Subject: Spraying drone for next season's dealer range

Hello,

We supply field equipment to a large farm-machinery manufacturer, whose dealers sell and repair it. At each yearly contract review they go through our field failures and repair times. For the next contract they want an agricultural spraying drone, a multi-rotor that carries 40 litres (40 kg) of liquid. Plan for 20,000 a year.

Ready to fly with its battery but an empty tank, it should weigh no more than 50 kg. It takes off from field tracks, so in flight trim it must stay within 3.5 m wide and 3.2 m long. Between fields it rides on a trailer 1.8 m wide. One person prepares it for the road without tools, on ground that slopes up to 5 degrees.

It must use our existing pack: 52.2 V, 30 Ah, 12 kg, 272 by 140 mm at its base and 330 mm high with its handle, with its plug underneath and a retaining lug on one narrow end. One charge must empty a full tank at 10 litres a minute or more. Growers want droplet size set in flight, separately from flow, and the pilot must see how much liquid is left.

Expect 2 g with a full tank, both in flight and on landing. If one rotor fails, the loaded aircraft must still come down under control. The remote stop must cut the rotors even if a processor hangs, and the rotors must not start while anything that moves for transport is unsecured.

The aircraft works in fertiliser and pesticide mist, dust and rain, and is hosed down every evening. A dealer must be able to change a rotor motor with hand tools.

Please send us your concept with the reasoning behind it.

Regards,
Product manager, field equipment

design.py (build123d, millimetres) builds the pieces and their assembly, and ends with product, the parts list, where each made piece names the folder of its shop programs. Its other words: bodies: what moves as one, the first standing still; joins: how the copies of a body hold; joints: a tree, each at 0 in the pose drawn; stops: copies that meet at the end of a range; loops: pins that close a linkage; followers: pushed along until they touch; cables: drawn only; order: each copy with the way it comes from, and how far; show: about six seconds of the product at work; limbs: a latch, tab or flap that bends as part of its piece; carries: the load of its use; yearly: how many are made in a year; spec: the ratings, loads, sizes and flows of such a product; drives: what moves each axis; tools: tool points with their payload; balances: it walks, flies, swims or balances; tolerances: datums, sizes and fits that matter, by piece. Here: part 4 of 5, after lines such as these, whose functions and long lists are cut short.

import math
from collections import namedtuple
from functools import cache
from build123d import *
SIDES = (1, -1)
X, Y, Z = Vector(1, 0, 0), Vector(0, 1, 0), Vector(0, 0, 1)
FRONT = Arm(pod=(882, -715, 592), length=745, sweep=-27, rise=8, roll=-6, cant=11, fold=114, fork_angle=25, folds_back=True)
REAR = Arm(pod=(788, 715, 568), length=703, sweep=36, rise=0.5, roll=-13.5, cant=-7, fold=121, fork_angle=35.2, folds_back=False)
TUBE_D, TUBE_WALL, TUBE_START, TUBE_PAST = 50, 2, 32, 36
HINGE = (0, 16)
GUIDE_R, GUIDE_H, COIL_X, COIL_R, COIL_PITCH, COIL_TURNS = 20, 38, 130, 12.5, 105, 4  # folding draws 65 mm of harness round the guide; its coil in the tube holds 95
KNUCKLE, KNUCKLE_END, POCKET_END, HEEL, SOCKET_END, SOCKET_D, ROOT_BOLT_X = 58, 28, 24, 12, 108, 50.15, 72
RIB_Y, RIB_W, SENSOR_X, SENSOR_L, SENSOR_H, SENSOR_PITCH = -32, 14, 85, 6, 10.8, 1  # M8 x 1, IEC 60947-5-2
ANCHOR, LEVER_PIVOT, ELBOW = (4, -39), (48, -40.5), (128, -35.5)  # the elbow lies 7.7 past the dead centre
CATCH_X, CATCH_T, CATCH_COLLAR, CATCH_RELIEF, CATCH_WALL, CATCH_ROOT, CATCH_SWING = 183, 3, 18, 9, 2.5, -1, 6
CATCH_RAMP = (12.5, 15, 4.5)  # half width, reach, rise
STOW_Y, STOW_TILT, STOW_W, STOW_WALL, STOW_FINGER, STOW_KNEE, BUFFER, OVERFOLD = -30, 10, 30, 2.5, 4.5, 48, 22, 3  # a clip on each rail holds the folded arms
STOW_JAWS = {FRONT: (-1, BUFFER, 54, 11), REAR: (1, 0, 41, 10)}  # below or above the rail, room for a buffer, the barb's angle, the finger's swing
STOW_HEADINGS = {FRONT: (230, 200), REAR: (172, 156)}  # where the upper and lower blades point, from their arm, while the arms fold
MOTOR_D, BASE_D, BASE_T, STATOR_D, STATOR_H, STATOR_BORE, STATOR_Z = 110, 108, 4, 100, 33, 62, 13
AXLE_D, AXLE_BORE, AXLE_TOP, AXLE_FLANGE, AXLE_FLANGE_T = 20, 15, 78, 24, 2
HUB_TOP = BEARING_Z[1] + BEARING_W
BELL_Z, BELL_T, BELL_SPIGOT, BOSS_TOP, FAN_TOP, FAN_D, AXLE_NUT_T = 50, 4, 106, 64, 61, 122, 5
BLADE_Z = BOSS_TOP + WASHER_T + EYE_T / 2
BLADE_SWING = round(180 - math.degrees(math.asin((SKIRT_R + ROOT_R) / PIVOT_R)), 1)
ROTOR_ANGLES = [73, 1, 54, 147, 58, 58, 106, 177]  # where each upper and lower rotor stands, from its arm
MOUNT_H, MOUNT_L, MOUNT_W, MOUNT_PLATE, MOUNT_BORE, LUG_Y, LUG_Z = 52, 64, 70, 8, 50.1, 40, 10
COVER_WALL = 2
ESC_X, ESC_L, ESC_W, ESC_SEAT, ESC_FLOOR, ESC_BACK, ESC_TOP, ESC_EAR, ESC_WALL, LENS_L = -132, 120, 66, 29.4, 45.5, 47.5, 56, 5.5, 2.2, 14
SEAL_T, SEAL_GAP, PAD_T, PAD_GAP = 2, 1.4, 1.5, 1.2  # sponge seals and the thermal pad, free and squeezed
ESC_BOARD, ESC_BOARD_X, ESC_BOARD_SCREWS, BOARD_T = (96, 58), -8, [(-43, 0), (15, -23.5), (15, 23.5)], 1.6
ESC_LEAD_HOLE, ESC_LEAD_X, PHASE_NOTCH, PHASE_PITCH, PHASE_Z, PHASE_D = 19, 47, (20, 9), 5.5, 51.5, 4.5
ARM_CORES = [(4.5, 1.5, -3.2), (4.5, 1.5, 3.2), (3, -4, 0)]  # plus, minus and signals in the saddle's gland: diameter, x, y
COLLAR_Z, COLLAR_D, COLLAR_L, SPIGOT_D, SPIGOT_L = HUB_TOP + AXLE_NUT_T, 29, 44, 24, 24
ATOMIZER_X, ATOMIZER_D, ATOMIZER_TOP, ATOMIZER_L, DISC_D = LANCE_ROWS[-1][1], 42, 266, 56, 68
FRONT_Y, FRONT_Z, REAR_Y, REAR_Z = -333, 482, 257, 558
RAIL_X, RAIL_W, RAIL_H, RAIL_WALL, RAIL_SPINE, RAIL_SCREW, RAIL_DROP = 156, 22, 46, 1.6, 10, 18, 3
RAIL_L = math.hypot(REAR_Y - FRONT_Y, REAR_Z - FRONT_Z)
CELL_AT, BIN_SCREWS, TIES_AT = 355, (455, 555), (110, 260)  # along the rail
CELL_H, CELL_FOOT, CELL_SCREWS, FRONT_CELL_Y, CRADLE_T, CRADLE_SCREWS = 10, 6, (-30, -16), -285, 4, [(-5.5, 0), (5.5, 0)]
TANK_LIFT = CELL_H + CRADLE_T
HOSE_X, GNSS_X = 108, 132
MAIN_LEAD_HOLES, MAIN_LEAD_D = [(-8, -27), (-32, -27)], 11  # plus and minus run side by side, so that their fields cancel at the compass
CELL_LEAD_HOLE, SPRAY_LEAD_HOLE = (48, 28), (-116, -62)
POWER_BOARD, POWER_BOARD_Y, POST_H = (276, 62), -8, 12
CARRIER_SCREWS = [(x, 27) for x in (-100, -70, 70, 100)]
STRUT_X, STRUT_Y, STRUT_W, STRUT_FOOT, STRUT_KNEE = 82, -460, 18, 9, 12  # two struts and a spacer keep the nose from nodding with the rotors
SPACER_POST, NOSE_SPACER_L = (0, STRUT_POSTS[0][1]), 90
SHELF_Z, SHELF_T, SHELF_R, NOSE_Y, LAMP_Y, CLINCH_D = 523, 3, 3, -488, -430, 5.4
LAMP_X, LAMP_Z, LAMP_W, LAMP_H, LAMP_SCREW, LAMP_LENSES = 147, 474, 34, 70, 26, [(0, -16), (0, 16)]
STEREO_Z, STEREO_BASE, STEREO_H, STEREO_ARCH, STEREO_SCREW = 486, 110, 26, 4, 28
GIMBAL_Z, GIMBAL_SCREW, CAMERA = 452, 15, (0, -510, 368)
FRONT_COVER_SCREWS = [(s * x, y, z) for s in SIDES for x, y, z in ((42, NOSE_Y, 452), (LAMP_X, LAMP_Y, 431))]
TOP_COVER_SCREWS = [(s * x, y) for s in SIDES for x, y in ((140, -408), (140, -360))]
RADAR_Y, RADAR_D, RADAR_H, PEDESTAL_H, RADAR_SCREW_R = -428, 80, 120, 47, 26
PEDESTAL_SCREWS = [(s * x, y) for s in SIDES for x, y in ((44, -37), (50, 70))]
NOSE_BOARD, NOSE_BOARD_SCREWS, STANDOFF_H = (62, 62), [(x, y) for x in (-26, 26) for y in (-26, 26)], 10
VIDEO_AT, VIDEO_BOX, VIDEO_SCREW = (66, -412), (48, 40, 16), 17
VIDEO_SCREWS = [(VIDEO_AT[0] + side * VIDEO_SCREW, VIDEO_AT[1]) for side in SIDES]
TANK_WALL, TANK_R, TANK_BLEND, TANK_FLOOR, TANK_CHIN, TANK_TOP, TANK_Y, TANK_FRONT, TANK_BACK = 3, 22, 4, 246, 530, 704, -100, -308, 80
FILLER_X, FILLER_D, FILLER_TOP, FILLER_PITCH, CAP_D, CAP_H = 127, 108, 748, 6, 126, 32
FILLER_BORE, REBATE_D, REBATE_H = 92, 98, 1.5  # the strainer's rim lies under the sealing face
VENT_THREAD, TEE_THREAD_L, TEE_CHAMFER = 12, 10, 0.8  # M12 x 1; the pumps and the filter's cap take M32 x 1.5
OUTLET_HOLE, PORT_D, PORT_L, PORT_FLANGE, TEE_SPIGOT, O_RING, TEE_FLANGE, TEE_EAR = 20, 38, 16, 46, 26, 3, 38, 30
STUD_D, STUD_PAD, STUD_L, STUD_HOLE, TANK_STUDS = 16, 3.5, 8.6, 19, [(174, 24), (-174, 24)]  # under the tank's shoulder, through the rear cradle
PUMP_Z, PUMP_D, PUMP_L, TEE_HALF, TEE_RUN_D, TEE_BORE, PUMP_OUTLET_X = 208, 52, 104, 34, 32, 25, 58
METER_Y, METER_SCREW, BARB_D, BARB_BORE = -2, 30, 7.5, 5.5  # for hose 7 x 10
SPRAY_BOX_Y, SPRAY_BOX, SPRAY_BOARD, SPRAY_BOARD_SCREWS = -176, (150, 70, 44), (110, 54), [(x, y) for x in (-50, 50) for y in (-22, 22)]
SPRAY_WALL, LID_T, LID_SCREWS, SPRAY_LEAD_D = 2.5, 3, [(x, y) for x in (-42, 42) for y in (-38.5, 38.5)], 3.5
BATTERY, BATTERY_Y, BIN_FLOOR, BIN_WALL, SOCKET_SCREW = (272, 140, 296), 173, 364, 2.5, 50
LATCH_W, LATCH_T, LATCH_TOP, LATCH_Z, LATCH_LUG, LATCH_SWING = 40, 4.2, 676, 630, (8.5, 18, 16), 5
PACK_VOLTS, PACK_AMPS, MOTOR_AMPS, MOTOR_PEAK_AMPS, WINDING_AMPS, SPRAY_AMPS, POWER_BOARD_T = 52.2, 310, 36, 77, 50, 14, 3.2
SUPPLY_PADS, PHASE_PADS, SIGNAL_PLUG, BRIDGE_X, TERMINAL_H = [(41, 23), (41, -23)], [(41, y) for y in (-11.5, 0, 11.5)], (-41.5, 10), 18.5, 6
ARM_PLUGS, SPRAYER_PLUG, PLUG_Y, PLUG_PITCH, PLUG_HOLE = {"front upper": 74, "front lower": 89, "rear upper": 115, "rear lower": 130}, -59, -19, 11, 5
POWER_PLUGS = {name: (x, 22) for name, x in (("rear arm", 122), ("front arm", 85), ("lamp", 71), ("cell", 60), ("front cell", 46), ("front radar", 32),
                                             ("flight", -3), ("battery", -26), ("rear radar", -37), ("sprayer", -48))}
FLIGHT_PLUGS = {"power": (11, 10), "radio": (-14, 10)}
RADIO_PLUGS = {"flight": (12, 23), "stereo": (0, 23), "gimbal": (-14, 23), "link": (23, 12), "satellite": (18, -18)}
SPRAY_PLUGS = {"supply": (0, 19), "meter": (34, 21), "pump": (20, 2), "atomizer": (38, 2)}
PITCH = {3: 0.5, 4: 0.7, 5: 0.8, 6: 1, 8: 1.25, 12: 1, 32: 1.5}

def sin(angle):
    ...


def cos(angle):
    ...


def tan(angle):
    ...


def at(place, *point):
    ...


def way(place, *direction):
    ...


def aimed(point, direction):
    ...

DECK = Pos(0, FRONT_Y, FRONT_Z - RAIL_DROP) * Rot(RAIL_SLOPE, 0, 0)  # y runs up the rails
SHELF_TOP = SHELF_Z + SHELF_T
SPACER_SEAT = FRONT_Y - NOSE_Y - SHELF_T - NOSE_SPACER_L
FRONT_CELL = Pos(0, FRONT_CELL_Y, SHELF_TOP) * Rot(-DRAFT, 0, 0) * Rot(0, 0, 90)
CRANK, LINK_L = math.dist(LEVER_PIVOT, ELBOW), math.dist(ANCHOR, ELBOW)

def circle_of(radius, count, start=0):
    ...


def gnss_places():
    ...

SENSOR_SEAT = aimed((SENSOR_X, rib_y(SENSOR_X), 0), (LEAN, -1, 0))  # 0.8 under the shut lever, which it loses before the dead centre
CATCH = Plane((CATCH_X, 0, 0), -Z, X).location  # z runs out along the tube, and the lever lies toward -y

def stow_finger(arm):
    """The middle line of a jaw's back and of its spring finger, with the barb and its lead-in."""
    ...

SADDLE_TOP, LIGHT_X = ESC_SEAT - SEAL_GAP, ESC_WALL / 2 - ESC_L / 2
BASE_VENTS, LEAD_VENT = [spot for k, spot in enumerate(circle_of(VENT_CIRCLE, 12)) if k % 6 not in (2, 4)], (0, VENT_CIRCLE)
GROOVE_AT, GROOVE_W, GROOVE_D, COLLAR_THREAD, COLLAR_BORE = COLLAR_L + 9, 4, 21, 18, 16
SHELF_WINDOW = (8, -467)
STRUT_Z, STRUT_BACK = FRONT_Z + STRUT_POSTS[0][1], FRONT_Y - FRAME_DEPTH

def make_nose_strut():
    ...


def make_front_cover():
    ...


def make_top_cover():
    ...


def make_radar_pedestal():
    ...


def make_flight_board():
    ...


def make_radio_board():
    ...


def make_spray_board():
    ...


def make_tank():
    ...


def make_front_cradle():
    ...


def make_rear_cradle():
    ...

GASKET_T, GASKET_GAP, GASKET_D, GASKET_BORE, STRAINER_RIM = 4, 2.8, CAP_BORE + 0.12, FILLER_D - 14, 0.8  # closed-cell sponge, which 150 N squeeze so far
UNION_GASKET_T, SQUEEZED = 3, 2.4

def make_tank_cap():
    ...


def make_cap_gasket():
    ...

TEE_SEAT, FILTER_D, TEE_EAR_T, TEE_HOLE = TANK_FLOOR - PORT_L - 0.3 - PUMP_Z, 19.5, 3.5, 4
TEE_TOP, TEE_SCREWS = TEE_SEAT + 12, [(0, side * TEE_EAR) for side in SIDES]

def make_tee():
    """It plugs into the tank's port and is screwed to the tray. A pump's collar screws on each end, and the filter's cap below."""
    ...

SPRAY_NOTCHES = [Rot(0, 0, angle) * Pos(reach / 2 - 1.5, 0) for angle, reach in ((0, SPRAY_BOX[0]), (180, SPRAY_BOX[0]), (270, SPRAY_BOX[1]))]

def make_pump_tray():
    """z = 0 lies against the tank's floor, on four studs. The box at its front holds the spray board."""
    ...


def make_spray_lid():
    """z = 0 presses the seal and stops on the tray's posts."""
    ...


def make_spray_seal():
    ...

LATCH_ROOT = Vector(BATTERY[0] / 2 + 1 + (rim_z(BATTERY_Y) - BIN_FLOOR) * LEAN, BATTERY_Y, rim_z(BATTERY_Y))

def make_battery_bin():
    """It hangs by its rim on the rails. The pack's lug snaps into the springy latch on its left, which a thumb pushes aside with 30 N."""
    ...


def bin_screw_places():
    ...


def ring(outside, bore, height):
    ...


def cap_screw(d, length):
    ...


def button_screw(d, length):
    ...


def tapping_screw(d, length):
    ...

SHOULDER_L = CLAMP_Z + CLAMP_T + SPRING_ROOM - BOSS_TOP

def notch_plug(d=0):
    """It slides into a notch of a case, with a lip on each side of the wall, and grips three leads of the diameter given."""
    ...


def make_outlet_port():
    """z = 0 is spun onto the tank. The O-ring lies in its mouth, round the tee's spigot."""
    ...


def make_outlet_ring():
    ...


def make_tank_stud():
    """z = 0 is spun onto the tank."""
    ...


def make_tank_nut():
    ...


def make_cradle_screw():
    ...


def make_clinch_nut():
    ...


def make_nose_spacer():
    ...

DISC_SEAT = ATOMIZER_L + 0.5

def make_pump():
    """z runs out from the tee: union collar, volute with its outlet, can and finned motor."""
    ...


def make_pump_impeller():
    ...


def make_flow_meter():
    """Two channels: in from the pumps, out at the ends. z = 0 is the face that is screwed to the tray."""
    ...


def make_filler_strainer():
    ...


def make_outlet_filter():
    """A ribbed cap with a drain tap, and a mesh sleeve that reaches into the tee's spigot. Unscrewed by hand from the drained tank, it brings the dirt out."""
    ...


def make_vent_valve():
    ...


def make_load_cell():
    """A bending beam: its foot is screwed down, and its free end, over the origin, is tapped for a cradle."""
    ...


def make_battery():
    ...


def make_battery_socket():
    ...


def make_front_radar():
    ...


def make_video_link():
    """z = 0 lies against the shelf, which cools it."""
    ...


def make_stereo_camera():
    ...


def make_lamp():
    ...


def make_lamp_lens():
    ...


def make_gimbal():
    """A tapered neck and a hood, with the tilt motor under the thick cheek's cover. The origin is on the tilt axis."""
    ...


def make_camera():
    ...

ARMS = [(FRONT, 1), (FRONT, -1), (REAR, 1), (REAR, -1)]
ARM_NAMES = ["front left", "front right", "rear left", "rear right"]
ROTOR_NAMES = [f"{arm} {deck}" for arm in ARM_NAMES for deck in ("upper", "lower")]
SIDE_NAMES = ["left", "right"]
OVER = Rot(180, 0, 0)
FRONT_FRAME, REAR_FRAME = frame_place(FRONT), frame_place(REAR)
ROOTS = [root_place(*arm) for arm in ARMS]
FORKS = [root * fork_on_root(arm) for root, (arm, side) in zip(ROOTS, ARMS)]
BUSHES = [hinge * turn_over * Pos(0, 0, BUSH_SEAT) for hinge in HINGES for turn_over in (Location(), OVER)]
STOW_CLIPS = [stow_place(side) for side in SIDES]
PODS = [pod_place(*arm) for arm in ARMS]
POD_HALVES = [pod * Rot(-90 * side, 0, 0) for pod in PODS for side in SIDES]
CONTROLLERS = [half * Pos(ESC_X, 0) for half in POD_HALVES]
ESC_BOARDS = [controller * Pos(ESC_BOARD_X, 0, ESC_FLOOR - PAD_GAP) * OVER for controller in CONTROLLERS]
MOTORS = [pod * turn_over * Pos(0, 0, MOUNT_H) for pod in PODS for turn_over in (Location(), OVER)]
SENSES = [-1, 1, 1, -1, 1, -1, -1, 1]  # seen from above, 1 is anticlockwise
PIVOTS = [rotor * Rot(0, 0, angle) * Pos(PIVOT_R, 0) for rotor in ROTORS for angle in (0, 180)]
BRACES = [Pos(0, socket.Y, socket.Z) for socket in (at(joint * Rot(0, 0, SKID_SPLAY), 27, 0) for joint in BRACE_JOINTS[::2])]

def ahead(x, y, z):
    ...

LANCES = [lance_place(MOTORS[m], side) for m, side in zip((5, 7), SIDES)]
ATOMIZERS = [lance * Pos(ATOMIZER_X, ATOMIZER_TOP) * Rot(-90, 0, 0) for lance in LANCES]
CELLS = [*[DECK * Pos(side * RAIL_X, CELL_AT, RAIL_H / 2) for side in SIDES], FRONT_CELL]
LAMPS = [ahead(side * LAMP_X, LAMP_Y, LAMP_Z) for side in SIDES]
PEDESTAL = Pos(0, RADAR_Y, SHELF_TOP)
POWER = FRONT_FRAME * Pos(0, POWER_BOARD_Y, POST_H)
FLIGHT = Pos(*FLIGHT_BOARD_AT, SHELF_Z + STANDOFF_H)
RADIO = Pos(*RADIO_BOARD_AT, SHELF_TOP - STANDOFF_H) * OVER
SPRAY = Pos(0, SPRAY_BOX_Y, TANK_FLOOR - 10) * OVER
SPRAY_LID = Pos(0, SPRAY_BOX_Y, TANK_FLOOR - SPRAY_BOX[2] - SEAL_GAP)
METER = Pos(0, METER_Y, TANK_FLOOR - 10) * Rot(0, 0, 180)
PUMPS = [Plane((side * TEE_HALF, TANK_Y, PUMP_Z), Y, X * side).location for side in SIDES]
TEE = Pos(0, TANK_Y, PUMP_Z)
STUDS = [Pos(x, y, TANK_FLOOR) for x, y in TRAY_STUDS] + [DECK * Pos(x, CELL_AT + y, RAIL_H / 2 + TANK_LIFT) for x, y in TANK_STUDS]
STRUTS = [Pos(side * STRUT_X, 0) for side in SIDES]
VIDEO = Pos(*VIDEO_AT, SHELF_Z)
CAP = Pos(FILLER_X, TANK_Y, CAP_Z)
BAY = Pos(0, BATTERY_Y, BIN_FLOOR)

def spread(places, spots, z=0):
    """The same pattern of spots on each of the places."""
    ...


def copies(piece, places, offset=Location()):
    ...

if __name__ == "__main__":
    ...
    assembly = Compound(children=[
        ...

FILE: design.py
        Pos(*SHELF_WINDOW, SHELF_Z) * ring(14.1, 12, SHELF_T),  # Shelf grommet-1
        *copies(cap_screw(4, 12), spread([FRONT_FRAME], CARRIER_SCREWS, -SHELF_T), OVER),  # Carrier screw
        *copies(make_nose_strut(), STRUTS),  # Nose strut
        *copies(make_clinch_nut(), STRUTS, aimed((0, STRUT_Y, SHELF_Z - SHELF_T), -Z)),  # Strut nut
        *copies(button_screw(4, 10), [strut * head for head in (Pos(0, STRUT_Y, SHELF_TOP), ahead(0, STRUT_BACK - SHELF_T, STRUT_Z)) for strut in STRUTS]),  # Strut screw
        FRONT_FRAME * Pos(*SPACER_POST, SPACER_SEAT) * make_nose_spacer(),  # Nose spacer-1
        ahead(0, NOSE_Y, STRUT_Z) * button_screw(4, 10),  # Spacer screw-1
        VIDEO * make_video_link(),  # Video link-1
        *copies(button_screw(3, 8), spread([Location()], VIDEO_SCREWS, SHELF_TOP)),  # Video screw
        *copies(ring(4.2, 3, STANDOFF_H), spread([FLIGHT, RADIO], NOSE_BOARD_SCREWS, -STANDOFF_H)),  # Standoff
        FLIGHT * make_flight_board(),  # Flight board-1
        RADIO * make_radio_board(),  # Radio board-1
        *copies(button_screw(3, 6), spread([FLIGHT, RADIO], NOSE_BOARD_SCREWS, BOARD_T)),  # Nose board screw
        PEDESTAL * make_radar_pedestal(),  # Radar pedestal-1
        *copies(button_screw(4, 8), spread([PEDESTAL], PEDESTAL_SCREWS, 3)),  # Pedestal screw
        PEDESTAL * Pos(0, 0, PEDESTAL_H) * make_front_radar(),  # Front radar-1
        *copies(cap_screw(4, 10), spread([PEDESTAL], circle_of(RADAR_SCREW_R, 3, 90), PEDESTAL_H - 3.3), OVER),  # Radar screw
        ahead(0, NOSE_Y, STEREO_Z) * make_stereo_camera(),  # Stereo camera-1
        *copies(button_screw(4, 14), [ahead(side * STEREO_SCREW, NOSE_Y - 9, STEREO_Z) for side in SIDES]),  # Stereo screw
        *copies(make_lamp(), LAMPS),  # Lamp
        *copies(make_lamp_lens(), spread(LAMPS, LAMP_LENSES, 14)),  # Lamp lens
        *copies(button_screw(3, 8), spread(LAMPS, [(0, -LAMP_SCREW), (0, LAMP_SCREW)], -SHELF_T), OVER),  # Lamp screw
        Pos(CAMERA) * make_gimbal(),  # Gimbal-1
        Pos(CAMERA) * make_camera(),  # Camera-1
        *copies(button_screw(4, 14), [ahead(side * GIMBAL_SCREW, NOSE_Y - 9, GIMBAL_Z) for side in SIDES]),  # Gimbal screw
        Location() * make_front_cover(),  # Front cover-1
        *copies(button_screw(4, 8), [ahead(*spot) for spot in FRONT_COVER_SCREWS], Pos(0, 0, COVER_WALL)),  # Front cover screw
        Location() * make_top_cover(),  # Top cover-1
        *copies(button_screw(4, 8), spread([Location()], TOP_COVER_SCREWS, SHELF_TOP + COVER_WALL)),  # Top cover screw

        *copies(make_load_cell(), CELLS),  # Load cell
        *copies(button_screw(5, 12), spread(CELLS, [(0, y) for y in CELL_SCREWS], CELL_FOOT)),  # Cell screw
        FRONT_CELL * Pos(0, 0, CELL_H) * make_front_cradle(),  # Front cradle-1
        DECK * Pos(0, CELL_AT, RAIL_H / 2 + CELL_H) * make_rear_cradle(),  # Rear cradle-1
        *copies(make_cradle_screw(), spread(CELLS, CRADLE_SCREWS, TANK_LIFT - 0.22)),  # Cradle screw
        Location() * make_tank(),  # Tank-1
        CAP * make_tank_cap(),  # Tank cap-1
        CAP * Pos(0, 0, -GASKET_T) * make_cap_gasket(),  # Cap gasket-1
        CAP * Pos(0, 0, 6) * make_vent_valve(),  # Vent valve-1
        Pos(FILLER_X, TANK_Y, FILLER_TOP - REBATE_H) * make_filler_strainer(),  # Filler strainer-1
        *copies(make_tank_stud(), STUDS),  # Tank stud
        *copies(make_tank_nut(), STUDS, OVER * Pos(0, 0, CRADLE_T)),  # Tank nut
        Pos(0, TANK_Y, TANK_FLOOR) * make_outlet_port(),  # Outlet port-1
        TEE * Pos(0, 0, -TEE_HALF) * make_outlet_filter(),  # Outlet filter-1
        TEE * Pos(0, 0, TEE_SEAT + 1.7) * make_outlet_ring(),  # Outlet gasket-1
        Pos(0, 0, TANK_FLOOR) * make_pump_tray(),  # Pump tray-1
        TEE * make_tee(),  # Tee-1
        *copies(tapping_screw(3.5, 16), spread([TEE], TEE_SCREWS, TEE_SEAT - TEE_EAR_T), OVER),  # Tee screw
        *copies(ring(31, TEE_BORE, UNION_GASKET_T), [*PUMPS, TEE * OVER * Pos(0, 0, TEE_HALF)]),  # Pump gasket
        *copies(make_pump(), PUMPS),  # Pump
        *copies(make_pump_impeller(), PUMPS),  # Pump impeller
        METER * make_flow_meter(),  # Flow meter-1
        *copies(tapping_screw(2.9, 9.5), spread([METER], [(-METER_SCREW, 0), (METER_SCREW, 0)], -2.5), OVER),  # Meter screw
        *copies(ring(15.4, 13.8, 5), [aimed((side * PUMP_OUTLET_X, y, PUMP_Z), Y) for y in (TANK_Y + 41, METER_Y - 23) for side in SIDES]),  # Pump hose clip
        *copies(ring(11.4, 9.8, 4), [aimed((side * 76, METER_Y, PUMP_Z), X * side) for side in SIDES] + spread(ATOMIZERS, [(-8.5, 0)], -13.5)),  # Arm hose clip
        SPRAY * make_spray_board(),  # Spray board-1
        *copies(tapping_screw(2.9, 9.5), spread([SPRAY], SPRAY_BOARD_SCREWS, BOARD_T)),  # Spray board screw
        *copies(notch_plug(SPRAY_LEAD_D), [SPRAY_LID * Pos(0, 0, SEAL_GAP) * notch for notch in SPRAY_NOTCHES]),  # Box grommet
        SPRAY_LID * make_spray_seal(),  # Spray seal-1
        SPRAY_LID * make_spray_lid(),  # Spray lid-1
        *copies(tapping_screw(2.9, 9.5), spread([SPRAY_LID], LID_SCREWS, -LID_T), OVER),  # Lid screw

        Location() * make_battery_bin(),  # Battery bin-1
        *copies(cap_screw(5, 12), bin_screw_places()),  # Bin screw
        BAY * make_battery_socket(),  # Battery socket-1
        *copies(cap_screw(4, 10), spread([BAY], [(-SOCKET_SCREW, 0), (SOCKET_SCREW, 0)], -BIN_WALL), OVER),  # Socket screw
        BAY * make_battery(),  # Battery-1
    ])


# ---------------------------------------------------------------- Pieces

def made(name, material, finish, **more):
    return {name: {"folder": name.lower().replace(" ", "_"), "material": material, "finish": finish, **more}}


def unit(name, sold_as, material, finish, grams, **more):
    return {name: {"bought": sold_as, "material": material, "finish": finish, "grams": grams, **more}}


def thread(male, d, pitch, start, end):
    return {"male": male, "d": d, "pitch": pitch, "from": list(start), "to": list(end)}


def of(piece, index=0, each=1):
    """The names of the copies of a piece that belong to one arm, motor or side."""
    return [f"{piece}-{index * each + n + 1}" for n in range(each)]


def kit(index, **counts):
    return [name for piece, each in counts.items() for name in of(piece.replace("_", " "), index, each)]


CAST, WROUGHT, NYLON, BLACK, DARK = "aluminium A380", "aluminium 6061-T6", "PA6-GF30", "black plastic", "#2b2d30 paint"
SHEET, COATED = "aluminium 5052-H32", "#1c1d20 paint"
MOTOR_SET = "frameless brushless outrunner motor 100 x 33, 48 rpm/V, 52 V 4000 W"
PUMP_SET = "brushless motor pump with magnetic drive and driver, 52 V 60 W, 6 L/min"
ATOMIZER_SET = "sealed brushless atomizer motor with driver and anti-drip valve, 52 V 300 W"
GIMBAL_SET = "FPV camera with tilt servo gimbal, 12 V 4 W"
TUBES = [f"{name.capitalize()} tube" for name in ARM_NAMES]
FORK_NAMES = of("Front fork", 0, 2) + of("Rear fork", 0, 2)
BLADE_NAMES = [name for m, sense in enumerate(SENSES) for name in of("Blade CCW" if sense > 0 else "Blade CW", SENSES[:m].count(sense), 2)]
STANDARD = {
    "ISO4762 M6x35": ["Rail screw"], "ISO4762 M6x14": ["Fork screw"], "ISO4762 M5x12": ["Mount key screw", "Bin screw"], "ISO7380 M5x12": ["Cell screw"],
    "ISO4762 M5x16": ["Motor screw"], "ISO7380 M5x20": ["Stow screw"], "ISO7380 M3x10": ["Hatch screw"],
    "ISO4762 M5x20": ["Mount screw"], "ISO4762 M5x65": ["Root bolt"], "ISO4762 M4x70": ["Controller screw"], "ISO4762 M4x12": ["Carrier screw", "Leg screw"],
    "ISO4762 M4x10": ["Radar screw", "Socket screw"], "ISO7380 M4x10": ["Rear cover screw", "Strut screw", "Spacer screw"],
    "ISO7380 M4x8": ["Pedestal screw", "Front cover screw", "Top cover screw"],
    "ISO7380 M4x14": ["Stereo screw", "Gimbal screw"], "ISO7380 M3x6": ["Controller board screw", "Nose board screw"], "ISO7380 M3x8": ["Power board screw", "Lamp screw", "Video screw"],
    "TAPPING 3.5x16": ["Brace screw", "Tee screw"], "TAPPING 2.9x13": ["Pod screw", "Lance screw"], "TAPPING 2.9x9.5": ["Meter screw", "Spray board screw", "Lid screw"],
    "ISO7040 M8": ["Hinge nut"], "ISO7040 M5": ["Root nut", "Disc nut"], "ISO7089 M8": ["Hinge washer"], "ISO4017 M5x12": ["Stop screw"], "ISO10642 M4x10": ["Cradle screw"],
    "STANDOFF M3x10": ["Standoff"], "CLINCH M4": ["Clinch nut", "Strut nut"],
}

PIECES = {
    **made("Front frame", CAST, DARK), **made("Rear frame", CAST, DARK), **made("Leg clamp", CAST, DARK),
    **made("Side rail", WROUGHT, COATED), **made("Skid", WROUGHT, COATED), **made("Brace", WROUGHT, COATED),
    **made("Brace clamp", NYLON, BLACK), **made("Brace cap", NYLON, BLACK), **made("Rear cover", "PC-ABS V0", "dark grey plastic"),
    **made("Front fork", CAST, DARK), **made("Rear fork", CAST, DARK), **made("Arm root", CAST, DARK), **made("Lock lever", CAST, DARK), **made("Lock link", CAST, DARK),
    **made("Hinge bolt", "bolt steel 23MnB4", "zinc steel"), **made("Lock catch", "PA6", BLACK), **made("Harness guide", "PA6", BLACK), **made("Stow clip", NYLON, BLACK),
    **made("Motor mount", WROUGHT, "aluminium"), **made("Pod cover", NYLON, "#26282b plastic"), **made("Controller saddle", NYLON, BLACK),
    **made("Controller case", CAST, DARK), **made("Controller lens", "PC", "#d8d8dc plastic"), **made("Terminal hatch", "PA6-GF30 V0", BLACK),
    **made("Controller seal", "foam", "black rubber"), **made("Hatch seal", "foam", "black rubber"), **made("Spray seal", "foam", "black rubber"),
    **made("Motor base", CAST, DARK), **made("Motor bell", CAST, DARK), **made("Motor fan", NYLON, BLACK), **made("Blade clamp", CAST, DARK),
    **made("Motor axle", "stainless steel 303", "stainless steel", threads=[thread(True, AXLE_D, 1, Z * AXLE_TOP, Z * (HUB_TOP - 2))]),
    **made("Bearing spacer", WROUGHT, "aluminium"),
    **made("Blade CCW", NYLON, "#2e3136 plastic"), **made("Blade CW", NYLON, "#2e3136 plastic"),  # glass-filled nylon
    **made("Lance collar", WROUGHT, COATED, threads=[thread(False, AXLE_D, 1, Z * 0, Z * COLLAR_THREAD)]),
    **made("Lance shell", NYLON, BLACK), **made("Lance lid", NYLON, BLACK), **made("Atomizer disc", NYLON, BLACK), **made("Disc cover", NYLON, BLACK),
    **made("Nose carrier", SHEET, COATED), **made("Nose strut", SHEET, COATED), **made("Radar pedestal", CAST, "#3c3f45 paint"),
    **made("Front cover", "PC-ABS V0", "#26282b plastic"), **made("Top cover", "PC-ABS V0", "#d9dce0 plastic"),
    # The boards in the nose are encapsulated and have sealed plugs; the others lie varnished in sealed cases.
    **made("Power board", "FR4", "green"), **made("Flight board", "FR4", "green"), **made("Radio board", "FR4", "green"),
    **made("Spray board", "FR4", "green"), **made("Controller board", "FR4", "green"),
    **made("Tank", "HDPE", "white plastic"),
    **made("Front cradle", SHEET, COATED), **made("Rear cradle", SHEET, COATED),
    **made("Tank cap", "PP", "#26282b plastic"),  # its thread and the tee's are cut after moulding
    **made("Tee", "PP", BLACK, threads=[thread(True, TEE_RUN_D, PITCH[TEE_RUN_D], out * TEE_HALF, out * (TEE_HALF - TEE_THREAD_L)) for out in (X, -X, -Z)]),
    **made("Cap gasket", "foam", "black rubber"), **made("Pump tray", NYLON, BLACK), **made("Spray lid", NYLON, BLACK), **made("Battery bin", "PA6-GF30 V0", BLACK),

    # Every machine screw without a lock nut goes in with threadlocker.
    **{name: {"bought": size, "material": "stainless steel 304", "finish": "stainless steel"} for size, names in STANDARD.items() for name in names},
    **{f"Bearing {part} ring": {"bought": "BEARING 6004"} for part in ("inner", "outer")},
    **{name: {"bought": f"carbon fibre tube 50 x 46 x {arm.length + TUBE_PAST - TUBE_START}", "material": "carbon fibre", "finish": "#1c1d20 plastic", "grams": round(0.46 * arm.length)}
       for name, (arm, side) in zip(TUBES, ARMS)},
    **unit("Hinge bush", "flanged PTFE-lined bronze plain bearing 10 x 12 x 14", "phosphor bronze", "bronze", 6),
    **{f"{name} pin": {"bought": f"hardened dowel pin ISO 8734 {size}", "material": "stainless steel 420", "finish": "stainless steel"}
       for name, size in (("Anchor", "6 x 70"), ("Lever", "5 x 28"), ("Elbow", "5 x 36"))},
    **unit("Fork pin", "coiled spring pin ISO 8748 6 x 14, 6.3 before it is driven", "stainless steel 420", "stainless steel", 2.3),
    **unit("Blade washer", "PTFE friction washer 10 x 25 x 1", "PTFE", "#e6dfc4 plastic", 0.9),
    **unit("Blade bush", "sintered bronze plain bearing ISO 2795 10 x 16 x 10", "sintered bronze", "bronze", 8),
    **unit("Blade spring", "two disc springs DIN 2093 B 20 x 10.2 x 0.8 in series, 2.7 free", "stainless spring steel 301", "stainless steel", 3),
    **unit("Leg plug", "tube plug 25", "LDPE", BLACK, 2), **unit("Cable tie", "cable tie 4.8 x 200", "PA6", BLACK, 1, flexible=True),
    **unit("Short cable tie", "cable tie 4.8 x 160", "PA6", BLACK, 1, flexible=True),
    **unit("Nose spacer", "hexagon spacer, male and female, M4 x 90", "aluminium", "aluminium", 10,
           threads=[thread(True, 4, 0.7, Z * 0, Z * -8), thread(False, 4, 0.7, Z * NOSE_SPACER_L, Z * (NOSE_SPACER_L - 10))]),
    **unit("Pump hose clip", "spring hose clip 14", "stainless spring steel 301", "stainless steel", 2),
    **unit("Arm hose clip", "spring hose clip 10", "stainless spring steel 301", "stainless steel", 1),
    **unit("Blade bolt", "shoulder screw ISO 7379 10 x 20, M8", "stainless steel 304", "stainless steel", 26, threads=[thread(True, 8, 1.25, Z * -SHOULDER_L, Z * (-SHOULDER_L - 11))]),
    **unit("Axle nut", "bearing lock nut M20 x 1", "stainless steel 304", "stainless steel", 10, threads=[thread(False, AXLE_D, 1, Z * 0, Z * AXLE_NUT_T)]),
    **{f"{name} grommet": {"bought": f"rubber grommet {hole} x {bore}", "material": "rubber EPDM", "finish": "black rubber"}
       for name, hole, bore in (("Main", 20, 11), ("Cell", 8, 5.8), ("Sprayer", 14, 10.5), ("Hose", 20, 18), ("Rail", 20, 18.5),
                                ("Arm", 25, 22.5), ("Shelf", 14, 12), ("Motor", 14, 10), ("Mount", 24, 21))},
    **{f"{name} grommet": {"bought": f"slit edge grommet 20 x 9 for three leads of {d}", "material": "rubber EPDM", "finish": "black rubber"}
       for name, d in (("Lead", PHASE_D), ("Box", SPRAY_LEAD_D))},
    **unit("Axle plug", "tube plug 15", "LDPE", BLACK, 1), **unit("Stow buffer", "push-in rubber buffer 22 x 22", "rubber EPDM", "black rubber", 9),
    **unit("Stator", MOTOR_SET, "electrical steel M270-35A", "copper", 820), **unit("Magnet ring", MOTOR_SET, "steel", DARK, 380),
    **unit("Thermal pad", "self-adhesive soft thermal gap pad 30 x 36 x 1.5, 6 W/mK", "silicone", "grey rubber", 5),
    **unit("Light plug", "translucent blind edge grommet 20 x 9", "silicone", "#d8d8dc rubber", 1), **unit("Saddle gland", "three-hole gland seal 17", "rubber EPDM", "black rubber", 1),
    **unit("Arm sensor", "potted inductive proximity sensor M8 x 1, flush, factor 1, range 2 mm on aluminium, 12 V, NPN", "PBT-GF30", BLACK, 6, threads=[thread(True, 8, SENSOR_PITCH, Z * 0, Z * -SENSOR_L)]),
    **unit("Stub antenna", "2.4 and 5.8 GHz stub antenna", "ASA", BLACK, 40, threads=[thread(False, AXLE_D, 1, Z * 0, Z * 19)]),
    **unit("Satellite antenna", "RTK GNSS helix antenna, M12 stud", "ASA", "#8d9198 plastic", 50, threads=[thread(True, 12, 1, Z * 0, Z * -8)]),
    **unit("Atomizer motor", ATOMIZER_SET, "aluminium", DARK, 230),
    **unit("Atomizer shaft", ATOMIZER_SET, "stainless steel 316", "stainless steel", 16, threads=[thread(True, 5, 0.8, Z * (DISC_SEAT + 15.5), Z * (DISC_SEAT + 6))]),
    **unit("Pump", PUMP_SET, "PP", BLACK, 290, threads=[thread(False, TEE_RUN_D, PITCH[TEE_RUN_D], Z * -9, Z * 0)]), **unit("Pump impeller", PUMP_SET, "PP", "white plastic", 30),
    **unit("Flow meter", "two-channel electromagnetic flow meter with empty-tank sensor, 5 V", "PP", BLACK, 150),
    **unit("Filler strainer", "basket strainer 90 with rim, stainless mesh", "PP", "dark grey plastic", 40),
    **unit("Outlet filter", "line strainer element, 50 mesh, on a cap M32 x 1.5 with a drain tap for hose 13", "PP", "dark grey plastic", 22, threads=[thread(False, TEE_RUN_D, PITCH[TEE_RUN_D], Z * 9, Z * 0)]),
    **unit("Outlet port", "spin-weld tank fitting, socket 26", "HDPE", "white plastic", 12),
    **unit("Tank stud", "spin-weld boss 16 with a stainless M6 stud", "HDPE", "white plastic", 4, threads=[thread(True, 6, 1, Z * -STUD_L, Z * -STUD_PAD)]),
    **unit("Tank nut", "knurled nut DIN 467 M6 with a locking patch", "stainless steel 303", "stainless steel", 15, threads=[thread(False, 6, 1, Z * 0, Z * 5)]),
    "Outlet gasket": {"bought": f"ORING {TEE_SPIGOT}x{O_RING}", "material": "rubber FKM", "finish": "black rubber"},
    **unit("Pump gasket", "flat gasket 31 x 25 x 3", "rubber FKM", "black rubber", 2),
    **unit("Vent valve", "tank breather valve M12 x 1", "PP", BLACK, 4, threads=[thread(True, 12, 1, Z * 0, Z * -8)]),
    **unit("Load cell", "bending beam load cell 50 kg", "aluminium", "aluminium", 30, threads=[thread(False, 4, 0.7, (x, y, CELL_H), (x, y, 2)) for x, y in CRADLE_SCREWS]),
    **unit("Battery", "lithium battery pack 14S 52.2 V 30 Ah with BMS protection, fuse, thermistor, CAN port, power switch and keyed plug", "PC", "#4a4d52 plastic", 12000),
    **unit("Battery socket", "keyed battery connector with floating blades and four signal pins, 60 V 350 A, 700 A for 10 s", "PBT-GF30 V0", BLACK, 160,
           threads=[thread(False, 4, 0.7, (side * SOCKET_SCREW, 0, 0), (side * SOCKET_SCREW, 0, 10)) for side in SIDES]),
    **unit("Front radar", "omnidirectional phased-array radar, 12 V 18 W", "PC", "#565a63 plastic", 480, threads=[thread(False, 4, 0.7, (x, y, 0), (x, y, 10)) for x, y in circle_of(RADAR_SCREW_R, 3, 90)]),
    **unit("Rear radar", "backward and downward radar with tube clip, 12 V 4 W", "PC", "#26282b plastic", 160),
    **unit("Stereo camera", "stereo vision module, 5 V 2 W", "aluminium", DARK, 55),
    **unit("Video link", "sealed 2.4 and 5.8 GHz video and control link with encoder, 12 V 7 W", "aluminium", DARK, 50,
           threads=[thread(False, 3, 0.5, (side * VIDEO_SCREW, 0, 0), (side * VIDEO_SCREW, 0, -8)) for side in SIDES]),
    **unit("Lamp", "twin LED spotlight with driver, 12 V 6 W", "aluminium", "#3c3f45 paint", 45, threads=[thread(False, 3, 0.5, (0, side * LAMP_SCREW, 0), (0, side * LAMP_SCREW, 8)) for side in SIDES]),
    **unit("Lamp lens", "LED collimator lens 20", "PC", "#e8e8ee plastic", 2),
    **unit("Gimbal", GIMBAL_SET, "PC", "#3c3f45 plastic", 90), **unit("Camera", GIMBAL_SET, "aluminium", DARK, 40),
}

# ---------------------------------------------------------------- Bodies, joints and drives

BODIES, JOINTS, DRIVES, STOPS, LOOPS, JOINS, LIMBS, FOLLOWERS = {"frame": ["Front frame-1"]}, [], [], [], [], [], [], []


def hinge(name, on, moves, place, **more):
    JOINTS.append({"name": name, "type": "hinge", "on": on, "moves": moves, "at": place.position, "axis": way(place, Z), **more})


def join(how, firsts, seconds):
    JOINS.extend([a, b, how] for a in firsts for b in seconds)


def springy(name, copy, place, box, root, axis, swing):
    """The part of a piece that lies in the box bends about its root. All are in the piece's coordinates."""
    LIMBS.append({"name": name, "of": copy, "box": box, "at": at(place, *root), "axis": way(place, axis), "range": [0, swing]})


def stowed(k):
    """Both propellers of an arm with their blades side by side."""
    pose = {}
    for m, heading in zip((2 * k, 2 * k + 1), STOW_HEADINGS[ARMS[k][0]]):
        name = ROTOR_NAMES[m]
        pose |= {f"{name} rotor": (SENSES[m] * (heading * ARMS[k][1] - ROTOR_ANGLES[m]) - 90) % 360, f"{name} blade 1": 90, f"{name} blade 2": -90}
    return pose


def lever_swing(arm):
    """How far the lock lever has turned when its arm is folded."""
    anchor = at(Pos(*HINGE) * Rot(0, 0, -arm.fold) * Pos(*HINGE).inverse(), *ANCHOR) - Vector(LEVER_PIVOT)
    knee = math.acos((anchor.length ** 2 + CRANK ** 2 - LINK_L ** 2) / (2 * anchor.length * CRANK))
    shut = math.asin((ELBOW[1] - LEVER_PIVOT[1]) / CRANK)
    return round(360 - math.degrees(math.atan2(anchor.Y, anchor.X) + knee - shut), 1)


for k, (name, (arm, side)) in enumerate(zip(ARM_NAMES, ARMS)):
    limb, tube, root = f"{name} arm", of(TUBES[k]), of("Arm root", k)
    BODIES[limb] = tube + kit(k, Arm_root=1, Hinge_bush=2, Harness_guide=1, Lock_catch=1, Stop_screw=1, Arm_sensor=1, Lever_pin=1, Root_bolt=1, Root_nut=1,
                              Motor_mount=1, Mount_screw=2, Mount_key_screw=1, Mount_grommet=1, Pod_cover=2, Pod_screw=4,
                              Controller_saddle=2, Controller_case=2, Controller_lens=2, Lead_grommet=2, Thermal_pad=2, Controller_board=2, Controller_board_screw=6, Controller_screw=4,
                              Light_plug=2, Saddle_gland=2, Controller_seal=2, Terminal_hatch=2, Hatch_seal=2, Hatch_screw=4,
                              Motor_base=2, Motor_grommet=2, Motor_axle=2, Stator=2, Motor_screw=8, Bearing_inner_ring=4, Bearing_spacer=2, Axle_nut=2, Axle_plug=1)
    BODIES[limb] += of("Stub antenna", k) if arm is FRONT else kit(k - 2, Lance_collar=1, Lance_shell=1, Lance_lid=1, Lance_screw=4, Atomizer_motor=1) + of("Arm hose clip", k)
    BODIES[f"{name} lever"], BODIES[f"{name} link"] = kit(k, Lock_lever=1, Elbow_pin=1), of("Lock link", k)
    # The blades are folded first, then a front arm, then the rear one over it: one side at a time, with the battery in, or it tips back on a slope.
    first = stowed(k % 2) | stowed(k % 2 + 2) | ({} if arm is FRONT else {f"{ARM_NAMES[k - 2]} lock": lever_swing(FRONT)})
    first |= {f"{ARM_NAMES[n]} catch": CATCH_SWING for n in (k % 2, k)}
    springy(f"{name} catch", f"Lock catch-{k + 1}", ROOTS[k] * CATCH, [[-40, -60, -1], [40, CATCH_ROOT, CATCH_RAMP[2] + CATCH_T + 0.5]], (0, CATCH_ROOT, CATCH_T / 2), -X, CATCH_SWING)
    (up, buffer, _, swing), (_, (x, y), _, (_, barb), (tip, _)), clip = STOW_JAWS[arm], stow_finger(arm), f"Stow clip-{k % 2 + 1}"
    low, high = sorted((barb - up * 3, y + up * 3))
    springy(f"{name} finger", clip, STOW_CLIPS[k % 2], [[x + 3, low, -STOW_W], [tip + 3, high, STOW_W]], (x + 3, y, 0), Z * up, swing)
    FOLLOWERS.append({"joint": f"{name} finger", "between": [clip, *tube], "toward": -1})
    hinge(f"{name} fold", "frame", limb, ROOTS[k] * Pos(*HINGE), range=[0, arm.fold], after=first, holds_by=of("Lock lever", k) + root)
    hinge(f"{name} lock", limb, f"{name} lever", ROOTS[k] * Pos(*LEVER_PIVOT) * OVER, range=[0, lever_swing(arm)], after=first)
    hinge(f"{name} elbow", f"{name} lever", f"{name} link", ROOTS[k] * Pos(*ELBOW))
    LOOPS.append({"between": [f"{name} link", "frame"], "at": at(ROOTS[k], *ANCHOR), "axis": way(ROOTS[k], Z)})
    STOPS.append({"joint": f"{name} fold", "at": 0, "between": [*of("Stop screw", k), FORK_NAMES[k]]})
    STOPS.append({"joint": f"{name} fold", "at": arm.fold, "between": tube + (of("Stow buffer", k) if buffer else [clip])})
    STOPS.append({"joint": f"{name} lock", "at": 0, "between": of("Lock lever", k) + root})
    join("press", of("Fork pin", k, 2), [FORK_NAMES[k], "Front frame-1" if arm is FRONT else "Rear frame-1"])
    join("press", root, kit(k, Hinge_bush=2, Lever_pin=1))
    join("press", kit(k, Anchor_pin=1, Arm_grommet=1), [FORK_NAMES[k]])
    join("press", of("Elbow pin", k), of("Lock lever", k))
    join("press", of("Axle plug", k), of("Motor axle", 2 * k))
    join("press", of("Mount grommet", k), of("Motor mount", k))
    join("glue", tube, root + of("Lock catch", k))
    join("clamp", kit(k, Motor_mount=1, Controller_saddle=2, Pod_cover=2), tube)

for m, name in enumerate(ROTOR_NAMES):
    hub, bell = f"{name} hub", of("Motor bell", m)
    forward = Location() if SENSES[m] == SIDES[m % 2] else OVER
    BODIES[hub] = kit(m, Motor_bell=1, Magnet_ring=1, Bearing_outer_ring=2, Motor_fan=1, Blade_clamp=1, Blade_washer=4, Blade_spring=2, Blade_bolt=2)
    hinge(f"{name} rotor", f"{ARM_NAMES[m // 2]} arm", hub, MOTORS[m] * forward)
    DRIVES.append({"joint": f"{name} rotor", "by": kit(m, Stator=1, Magnet_ring=1), "rated": 10, "peak": 17, "speed": 15000})
    for n, b in enumerate((2 * m, 2 * m + 1), 1):
        BODIES[f"{name} wing {n}"] = [BLADE_NAMES[b], *of("Blade bush", b)]
        join("press", of("Blade bush", b), [BLADE_NAMES[b]])
        hinge(f"{name} blade {n}", hub, f"{name} wing {n}", PIVOTS[b] * Pos(0, 0, BLADE_Z) * forward, range=[-BLADE_SWING, BLADE_SWING], holds_by=[f"Blade washer-{2 * b + 1}", BLADE_NAMES[b]])
        STOPS += [{"joint": f"{name} blade {n}", "at": side * BLADE_SWING, "between": [BLADE_NAMES[b], *of("Blade clamp", m)]} for side in SIDES]
    join("glue", kit(m, Stator=1, Motor_axle=1), of("Motor base", m))  # retaining compound
    join("press", of("Motor grommet", m), of("Motor base", m))
    join("press", of("Saddle gland", m), of("Controller saddle", m))
    join("glue", of("Hatch seal", m), of("Terminal hatch", m))
    join("glue", of("Thermal pad", m), of("Controller case", m))
    join("glue", of("Magnet ring", m), bell)
    join("press", of("Bearing outer ring", m, 2), bell)  # against a shoulder, with retaining compound for when the bell is hot
    join("glue", kit(m, Controller_lens=1, Controller_seal=1), of("Controller saddle", m))

for s, name in enumerate(SIDE_NAMES):
    BODIES[f"{name} disc"], BODIES[f"{name} impeller"] = kit(s, Atomizer_shaft=1, Atomizer_disc=1, Disc_cover=1, Disc_nut=1), of("Pump impeller", s)
    hinge(f"{name} atomizer", f"rear {name} arm", f"{name} disc", ATOMIZERS[s] * Pos(0, 0, ATOMIZER_L))
    hinge(f"{name} pump", "frame", f"{name} impeller", PUMPS[s] * Pos(0, 0, 40))
    DRIVES.append({"joint": f"{name} atomizer", "by": kit(s, Atomizer_motor=1, Atomizer_shaft=1), "rated": 0.17, "peak": 0.25, "speed": 84000})
    DRIVES.append({"joint": f"{name} pump", "by": kit(s, Pump=1, Pump_impeller=1), "rated": 0.06, "peak": 0.1, "speed": 48000})
    join("weld", of("Disc cover", s), of("Atomizer disc", s))  # ultrasonic
    join("clamp", kit(s, Lance_shell=1, Lance_lid=1), kit(s, Lance_collar=1, Atomizer_motor=1))
    join("glue", of("Lamp lens", s, 2), of("Lamp", s))
    join("press", of("Stow buffer", s), of("Stow clip", s))
    join("press", of("Strut nut", s), of("Nose strut", s))
    join("tie", of(("Short cable tie", "Cable tie")[s], 0, 2), of("Side rail", s))
    for k in (s, s + 2):
        join("press", of("Leg plug", k), of("Skid", s))
        join("clamp", kit(k, Leg_clamp=1, Brace_clamp=1, Brace_cap=1), of("Skid", s))
        join("clamp", kit(k, Brace_clamp=1, Brace_cap=1), of("Brace", k // 2))

BODIES |= {"camera": ["Camera-1"], "cap": kit(0, Tank_cap=1, Vent_valve=1, Cap_gasket=1), "battery": ["Battery-1"]}
hinge("camera tilt", "frame", "camera", aimed(CAMERA, X), range=[0, 90])
DRIVES.append({"joint": "camera tilt", "by": ["Gimbal-1", "Camera-1"], "rated": 0.05, "peak": 0.1, "speed": 90})
JOINTS.append({"name": "tank cap", "type": "screw", "on": "frame", "moves": "cap", "at": CAP.position, "axis": Z, "pitch": FILLER_PITCH, "range": [0, 1080], "comes_out": True})
springy("battery latch", "Battery bin-1", Location(), [LATCH_ROOT + (-1, -LATCH_W / 2 - 1, 4), [RAIL_X, BATTERY_Y + LATCH_W / 2 + 1, LATCH_TOP + 1]],
        LATCH_ROOT + (LATCH_T / 2, 0, 4), Y, LATCH_SWING)
JOINTS.append({"name": "battery", "type": "slide", "on": "frame", "moves": "battery", "at": BAY.position, "axis": Z, "range": [0, 240], "comes_out": True,
               "after": {"battery latch": LATCH_SWING}, "holds_by": "hand"})  # lifted out by its handle, it drops back onto the bin's floor
STOPS.append({"joint": "battery", "at": 0, "between": ["Battery-1", "Battery bin-1"]})
join("rests", ["Tank-1"], ["Front cradle-1", "Rear cradle-1"])
join("rests", ["Filler strainer-1"], ["Tank-1"])
join("weld", kit(0, Outlet_port=1, Tank_stud=6), ["Tank-1"])  # spun on in a jig
join("glue", ["Spray seal-1"], ["Spray lid-1"])
join("press", ["Cap gasket-1"], ["Tank cap-1"])
join("press", kit(0, Standoff=8, Clinch_nut=16), ["Nose carrier-1"])
join("clamp", ["Rear radar-1"], ["Brace-2"])
join("press", kit(0, Main_grommet=2, Cell_grommet=2, Sprayer_grommet=1, Rail_grommet=2), ["Front frame-1"])
join("press", of("Hose grommet", 0, 2) + of("Rail grommet", 1, 2), ["Rear frame-1"])
join("press", ["Shelf grommet-1"], ["Nose carrier-1"])


# ---------------------------------------------------------------- Cables and hoses

CABLES, WORLD = [], Location()
RED, SLEEVE, HOSE, COAX = "red rubber", "black rubber", "#3a3d42 rubber", "#b08a70 plastic"
BUNDLE_R, RAIL_BUNDLE = 7.6, 0.68


def on(place, *points, body="frame"):
    return [(body, at(place, *point)) for point in points]

def lead(d, finish, corners):
    """A cable from corner to corner, each rounded to three and a half diameters where there is room."""
    points = [point for _, point in corners]
    runs = [b - a for a, b in zip(points, points[1:])]
    wanted = [0, *[3.5 * d * tan(a.get_angle(b) / 2) + 1 for a, b in zip(runs, runs[1:])], 0]
    room = [min(1, 0.999 * run.length / (a + b or 1)) for run, a, b in zip(runs, wanted, wanted[1:])]
    through = [[*corners[0], runs[0].normalized()]]
    for k, (body, point) in enumerate(corners[1:-1], 1):
        tangent, before, after = wanted[k] * min(room[k - 1:k + 1]), runs[k - 1].normalized(), runs[k].normalized()
        through += [[body, point - before * tangent, before], [body, point + after * tangent, after]]
    through.append([*corners[-1], runs[-1].normalized()])
    CABLES.append({"d": d, "finish": finish, "through": [a for a, b in zip(through, through[1:]) if (b[1] - a[1]).length > 0.5] + through[-1:]})


def from_power(spot, rise, side=1, shift=0):
    x, y = side * spot[0] + shift, spot[1]
    return on(POWER, (x, y, POWER_BOARD_T), (x, y, rise))


def from_radio(spot, drop, side=1):
    return on(RADIO, (side * spot[0], spot[1], BOARD_T), (side * spot[0], spot[1], drop))


def in_rail(side, x, z, ahead_by=30, past=9):
    return on(DECK, (side * (RAIL_X + x), -ahead_by, z), (side * (RAIL_X + x), RAIL_L + past, z))


def in_root(k, offset, by_rail):
    """Through the fork and the root, past the guide and the root bolt. offset: from the middle of the bundle."""
    side, body = ARMS[k][1], f"{ARM_NAMES[k]} arm"
    _, v, w = way(ROOTS[k].inverse(), offset)
    lane, beside = way(FORKS[k], 0, v, w) * RAIL_BUNDLE, 0.9 * v - COIL_R - 0.7
    rail = in_rail(side, -lane.Y, lane.Z) if by_rail else []
    return rail + on(FORKS[k], (-9, v, w), (11, v, w)) + on(ROOTS[k], (-8, beside, w), (ROOT_BOLT_X, beside, w), body=body)


def in_arm(k, offset, by_rail=False):
    """On along the tube in a loose coil, which gives the slack for folding."""
    _, v, w = way(ROOTS[k].inverse(), offset)
    coil = [(COIL_X + COIL_PITCH * angle / 360, v - COIL_R * cos(angle), w + COIL_R * sin(angle)) for angle in range(0, 360 * COIL_TURNS + 1, 60)]
    return in_root(k, offset, by_rail) + on(ROOTS[k], *coil, (coil[-1][0] + 35, v, w), body=f"{ARM_NAMES[k]} arm")


def to_sensor(k):
    """Past the sensor, and back to it in a loop."""
    lane = way(PODS[k], Z) * BUNDLE_R
    w = way(ROOTS[k].inverse(), lane).Z
    loop = [(COIL_X, -10, 2 * w), (COIL_X, 12, w), (SENSOR_X, 12, 0), tuple(at(SENSOR_SEAT, 0, 0, -SENSOR_L))]
    return in_root(k, lane, False) + on(ROOTS[k], *loop, body=f"{ARM_NAMES[k]} arm")


def from_sprayer(name, side, notch, hole, shift=0):
    """From a plug of the spray board out through a hole (-1, 0 or 1) of a grommet."""
    x, y, z = side * SPRAY_PLUGS[name][0] + shift, SPRAY_PLUGS[name][1], ESC_TOP - PHASE_Z
    way_out = on(SPRAY_LID * SPRAY_NOTCHES[notch], *[(u, hole * PHASE_PITCH, SEAL_GAP + z) for u in (-10, 18)])
    return on(SPRAY, (x, y, BOARD_T), (x, y, SPRAY_BOX[2] - 10 - z)) + way_out[name == "supply":]


for m, (controller, half) in enumerate(zip(CONTROLLERS, POD_HALVES)):
    k, body = m // 2, f"{ARM_NAMES[m // 2]} arm"
    (arm, side), end, lug = ARMS[k], ARM_NAMES[k].split()[0], ESC_FLOOR - PAD_GAP - PHASE_Z
    plug = ARM_PLUGS[f"{end} {('upper', 'lower')[m % 2]}"]
    starts = [(plug, PLUG_Y + PLUG_PITCH / 2), (plug, PLUG_Y - PLUG_PITCH / 2), POWER_PLUGS[f"{end} arm"]]
    ends = [[(x + 18, y, lug), (x, y, lug)] for x, y in SUPPLY_PADS] + [[(ESC_LEAD_X - ESC_BOARD_X - 4, 0, 9), (*SIGNAL_PLUG, 13), (*SIGNAL_PLUG, BOARD_T)]]
    for (d, x, y), finish, angle, start, last in zip(ARM_CORES, (RED, SLEEVE, SLEEVE), (135, 45, 90), starts, ends):
        lane = Vector(0, cos(angle), sin(angle)) * BUNDLE_R
        lead(d, finish, from_power(start, 38 if arm is FRONT else 26, side) + in_arm(k, way(half, lane), arm is REAR)
             + on(controller, (ESC_LEAD_X + x, y, lane.Z), (ESC_LEAD_X + x, y, SADDLE_TOP + 3), body=body) + on(ESC_BOARDS[m], *last, body=body))
    vent_x, vent_z = LEAD_VENT
    for (x, y), hole, (u, v) in zip(PHASE_PADS, (1, 0, -1), circle_of(2.65, 3, -30)):
        lead(PHASE_D, SLEEVE, on(ESC_BOARDS[m], (x, y, lug), body=body) + on(controller, (ESC_L / 2 - 9, hole * PHASE_PITCH, PHASE_Z), body=body)
             + on(half, (u / 2 - 52, hole * PHASE_PITCH, PHASE_Z), (vent_x + u, u / 2 - 34, vent_z + v), (vent_x + u, 3.5 - MOUNT_H - STATOR_Z, vent_z + v), body=body))

for (x, y), finish, inward in zip(MAIN_LEAD_HOLES, (RED, SLEEVE), (5.6, -5.6)):
    lane, by_bin = inward - RAIL_X + 0.2, inward - RAIL_X - 2
    lead(MAIN_LEAD_D, finish, on(BAY, (-40, -inward, -12), (by_bin, -inward, -34)) + on(DECK, (by_bin, 470, -30), (by_bin, 365, -30), (lane, 325, -30), (lane, 34 + inward, -30))
         + on(FRONT_FRAME, (x, y, -38 - inward), (x, y, POST_H + POWER_BOARD_T)))
lead(2.5, SLEEVE, from_power(POWER_PLUGS["battery"], 24) + on(FRONT_FRAME, *[(1.5 - CELL_LEAD_HOLE[0], CELL_LEAD_HOLE[1], z) for z in (36, -22)])
     + on(DECK, (10.4 - RAIL_X, 60, -24.6), (10.4 - RAIL_X, 455, -24.6)) + on(BAY, (10.4 - RAIL_X, -14, -24), (-40, -13, -6)))

for s, side in enumerate(SIDES):
    front, rear = f"{ARM_NAMES[s]} arm", f"{ARM_NAMES[s + 2]} arm"
    lead(14, HOSE, on(WORLD, (side * PUMP_OUTLET_X, TANK_Y + 39, PUMP_Z), (side * PUMP_OUTLET_X, METER_Y - 16, PUMP_Z)))
    riser = Pos(side * HOSE_X, REAR_Y + 30, 0)
    lead(10, HOSE, on(WORLD, (side * 74, METER_Y, PUMP_Z), (side * 116, METER_Y, PUMP_Z)) + on(riser, (0, 0, 240), (0, 0, REAR_Z - 8)) + in_arm(s + 2, Vector())
         + on(LANCES[s], (-2, -MOUNT_H), (-2, 138), (8, 196), (ATOMIZER_X - 8.5, 240), (ATOMIZER_X - 8.5, ATOMIZER_TOP - 9), body=rear))
    lead(SPRAY_LEAD_D, SLEEVE, from_sprayer("atomizer", side, s, 0) + on(WORLD, (side * 110, -130, 238.5), (side * 110, -60, 238.5), (side * 122, -10, 213))
         + on(riser, (side * 7.2, 0, 240), (side * 7.2, 0, REAR_Z - 15)) + in_arm(s + 2, way(PODS[s + 2], -Z) * BUNDLE_R)
         + on(LANCES[s], (5.2, BUNDLE_R - MOUNT_H), (5.2, 137), (15, 193), (ATOMIZER_X + 6, 244), (ATOMIZER_X + 6, ATOMIZER_TOP), body=rear))
    lead(SPRAY_LEAD_D, SLEEVE, from_sprayer("pump", side, s, -side) + on(WORLD, (side * 122, -165, PUMP_Z), (side * 122, TANK_Y - 29, PUMP_Z)))
    lead(SPRAY_LEAD_D, SLEEVE, from_sprayer("meter", side, s, side) + on(WORLD, (side * 88, -130, 238.5), (side * 88, -70, 238.5), (side * 55, -45, 226), (side * 55, METER_Y - 15, 226)))
    lead(2, COAX, on(VIDEO, (side * 5 - 8, 10, -VIDEO_BOX[2]), (side * 5 - 8, 10, -30)) + on(FRONT_FRAME, (side * 125, -4, 56)) + in_arm(s, way(PODS[s], -Z) * BUNDLE_R)
         + on(MOTORS[2 * s + 1], (0, 0, BUNDLE_R - MOUNT_H), (0, 0, COLLAR_Z + 19), body=front))
    lead(2, COAX, from_radio(RADIO_PLUGS["satellite"], 14, side) + in_rail(side, 0, 7.7, 44, 24) + on(REAR_FRAME * gnss_places()[1 - s], (0, 0, -26), (0, 0, -8)))
    lead(2.5, SLEEVE, from_power(POWER_PLUGS["front arm"], 26, side, 3) + to_sensor(s))
    lead(2.5, SLEEVE, from_power(POWER_PLUGS["rear arm"], 22, side, 3) + in_rail(side, 0, 0, 26) + to_sensor(s + 2))
    lead(2.5, SLEEVE, from_power(POWER_PLUGS["cell"], 24, side) + on(FRONT_FRAME, *[(side * (CELL_LEAD_HOLE[0] + 1.5), CELL_LEAD_HOLE[1], z) for z in (36, -16)])
         + on(DECK, (side * RAIL_X, 36, RAIL_H / 2 + 1.6), (side * RAIL_X, CELL_AT - 38, RAIL_H / 2 + 1.6)))
    lead(3, SLEEVE, from_power(POWER_PLUGS["lamp"], 48, side) + on(LAMPS[s], (0, 0, -18), (0, 0, 0)))

for finish, start, hole, shift, (u, v) in zip((RED, SLEEVE, SLEEVE), [(SPRAYER_PLUG, PLUG_Y + pin * PLUG_PITCH / 2) for pin in SIDES] + [POWER_PLUGS["sprayer"]],
                                              (-1, 0, 1), (-PHASE_PITCH, 0, PHASE_PITCH), circle_of(2.6, 3, 210)):
    lead(SPRAY_LEAD_D, finish, from_power(start, 44 + 4 * hole)
         + on(FRONT_FRAME * Pos(*SPRAY_LEAD_HOLE), (u + 14, v + 60, 60 + 4 * hole), (u, v + 24, 72 + 4 * hole), (u, v, 72 + 4 * hole), (u, v, -45))
         + on(WORLD, (4 * hole - 128, -268, 340), (4 * hole - 102, -234, 212)) + from_sprayer("supply", 1, 2, hole, shift)[::-1])
lead(3, SLEEVE, from_radio(RADIO_PLUGS["link"], 26) + on(VIDEO, (-45, -10, -8), (-VIDEO_BOX[0] / 2, -10, -8)))
lead(2.5, COAX, on(VIDEO, (-16, -VIDEO_BOX[1] / 2, -8), (-16, -36, -8)) + on(WORLD, (3, NOSE_Y + 20, GIMBAL_Z), (3, NOSE_Y, GIMBAL_Z)))
lead(2.5, SLEEVE, from_power(POWER_PLUGS["front cell"], 24) + on(FRONT_FRAME, *[(CELL_LEAD_HOLE[0] - 1.5, CELL_LEAD_HOLE[1], z) for z in (36, -24)])
     + on(FRONT_CELL, (0, -62, -16), (0, -62, 3.5), (0, -38, 3.5)))
WINDOW = Pos(*SHELF_WINDOW, SHELF_TOP)
lead(4, SLEEVE, from_power(POWER_PLUGS["flight"], 60) + on(WINDOW, (0, 3.5, -36), (0, 3.5, 25)) + on(FLIGHT, (*FLIGHT_PLUGS["power"], 18), (*FLIGHT_PLUGS["power"], BOARD_T)))
lead(3, SLEEVE, from_radio(RADIO_PLUGS["flight"], 16) + on(WINDOW, (-3.2, -1.5, -26), (-3.2, -1.5, 22)) + on(FLIGHT, (*FLIGHT_PLUGS["radio"], 15), (*FLIGHT_PLUGS["radio"], BOARD_T)))
lead(3.5, SLEEVE, from_power(POWER_PLUGS["front radar"], 60) + on(WINDOW, (3.2, -1.5, -42), (3.2, -1.5, 30)) + on(PEDESTAL, (0, 0, 32), (0, 0, PEDESTAL_H)))
lead(3, SLEEVE, from_power(POWER_PLUGS["rear radar"], 30) + in_rail(-1, 0, -7.2, 36, 20) + on(Pos(7.2 - HOSE_X, REAR_Y + 30, 0), (0, 0, REAR_Z - 14), (0, 0, 340))
     + on(BRACES[1], (-20, 17, 100), (-20, 17, 76)))
for name, z in (("stereo", STEREO_Z), ("gimbal", GIMBAL_Z)):
    lead(3, SLEEVE, from_radio(RADIO_PLUGS[name], SHELF_TOP - STANDOFF_H - z) + on(WORLD, (0, NOSE_Y + 16, z), (0, NOSE_Y, z)))

# ---------------------------------------------------------------- Order of assembly

def put(names, direction, travel=40):
    return {"put": names, "from": direction, "travel": travel}


def aside(name, first, steps, direction, travel):
    """A group that is built on the bench and then fitted."""
    return [{"group": name, "steps": [{"put": first}, *steps]}, put([f"@{name}"], direction, travel)]
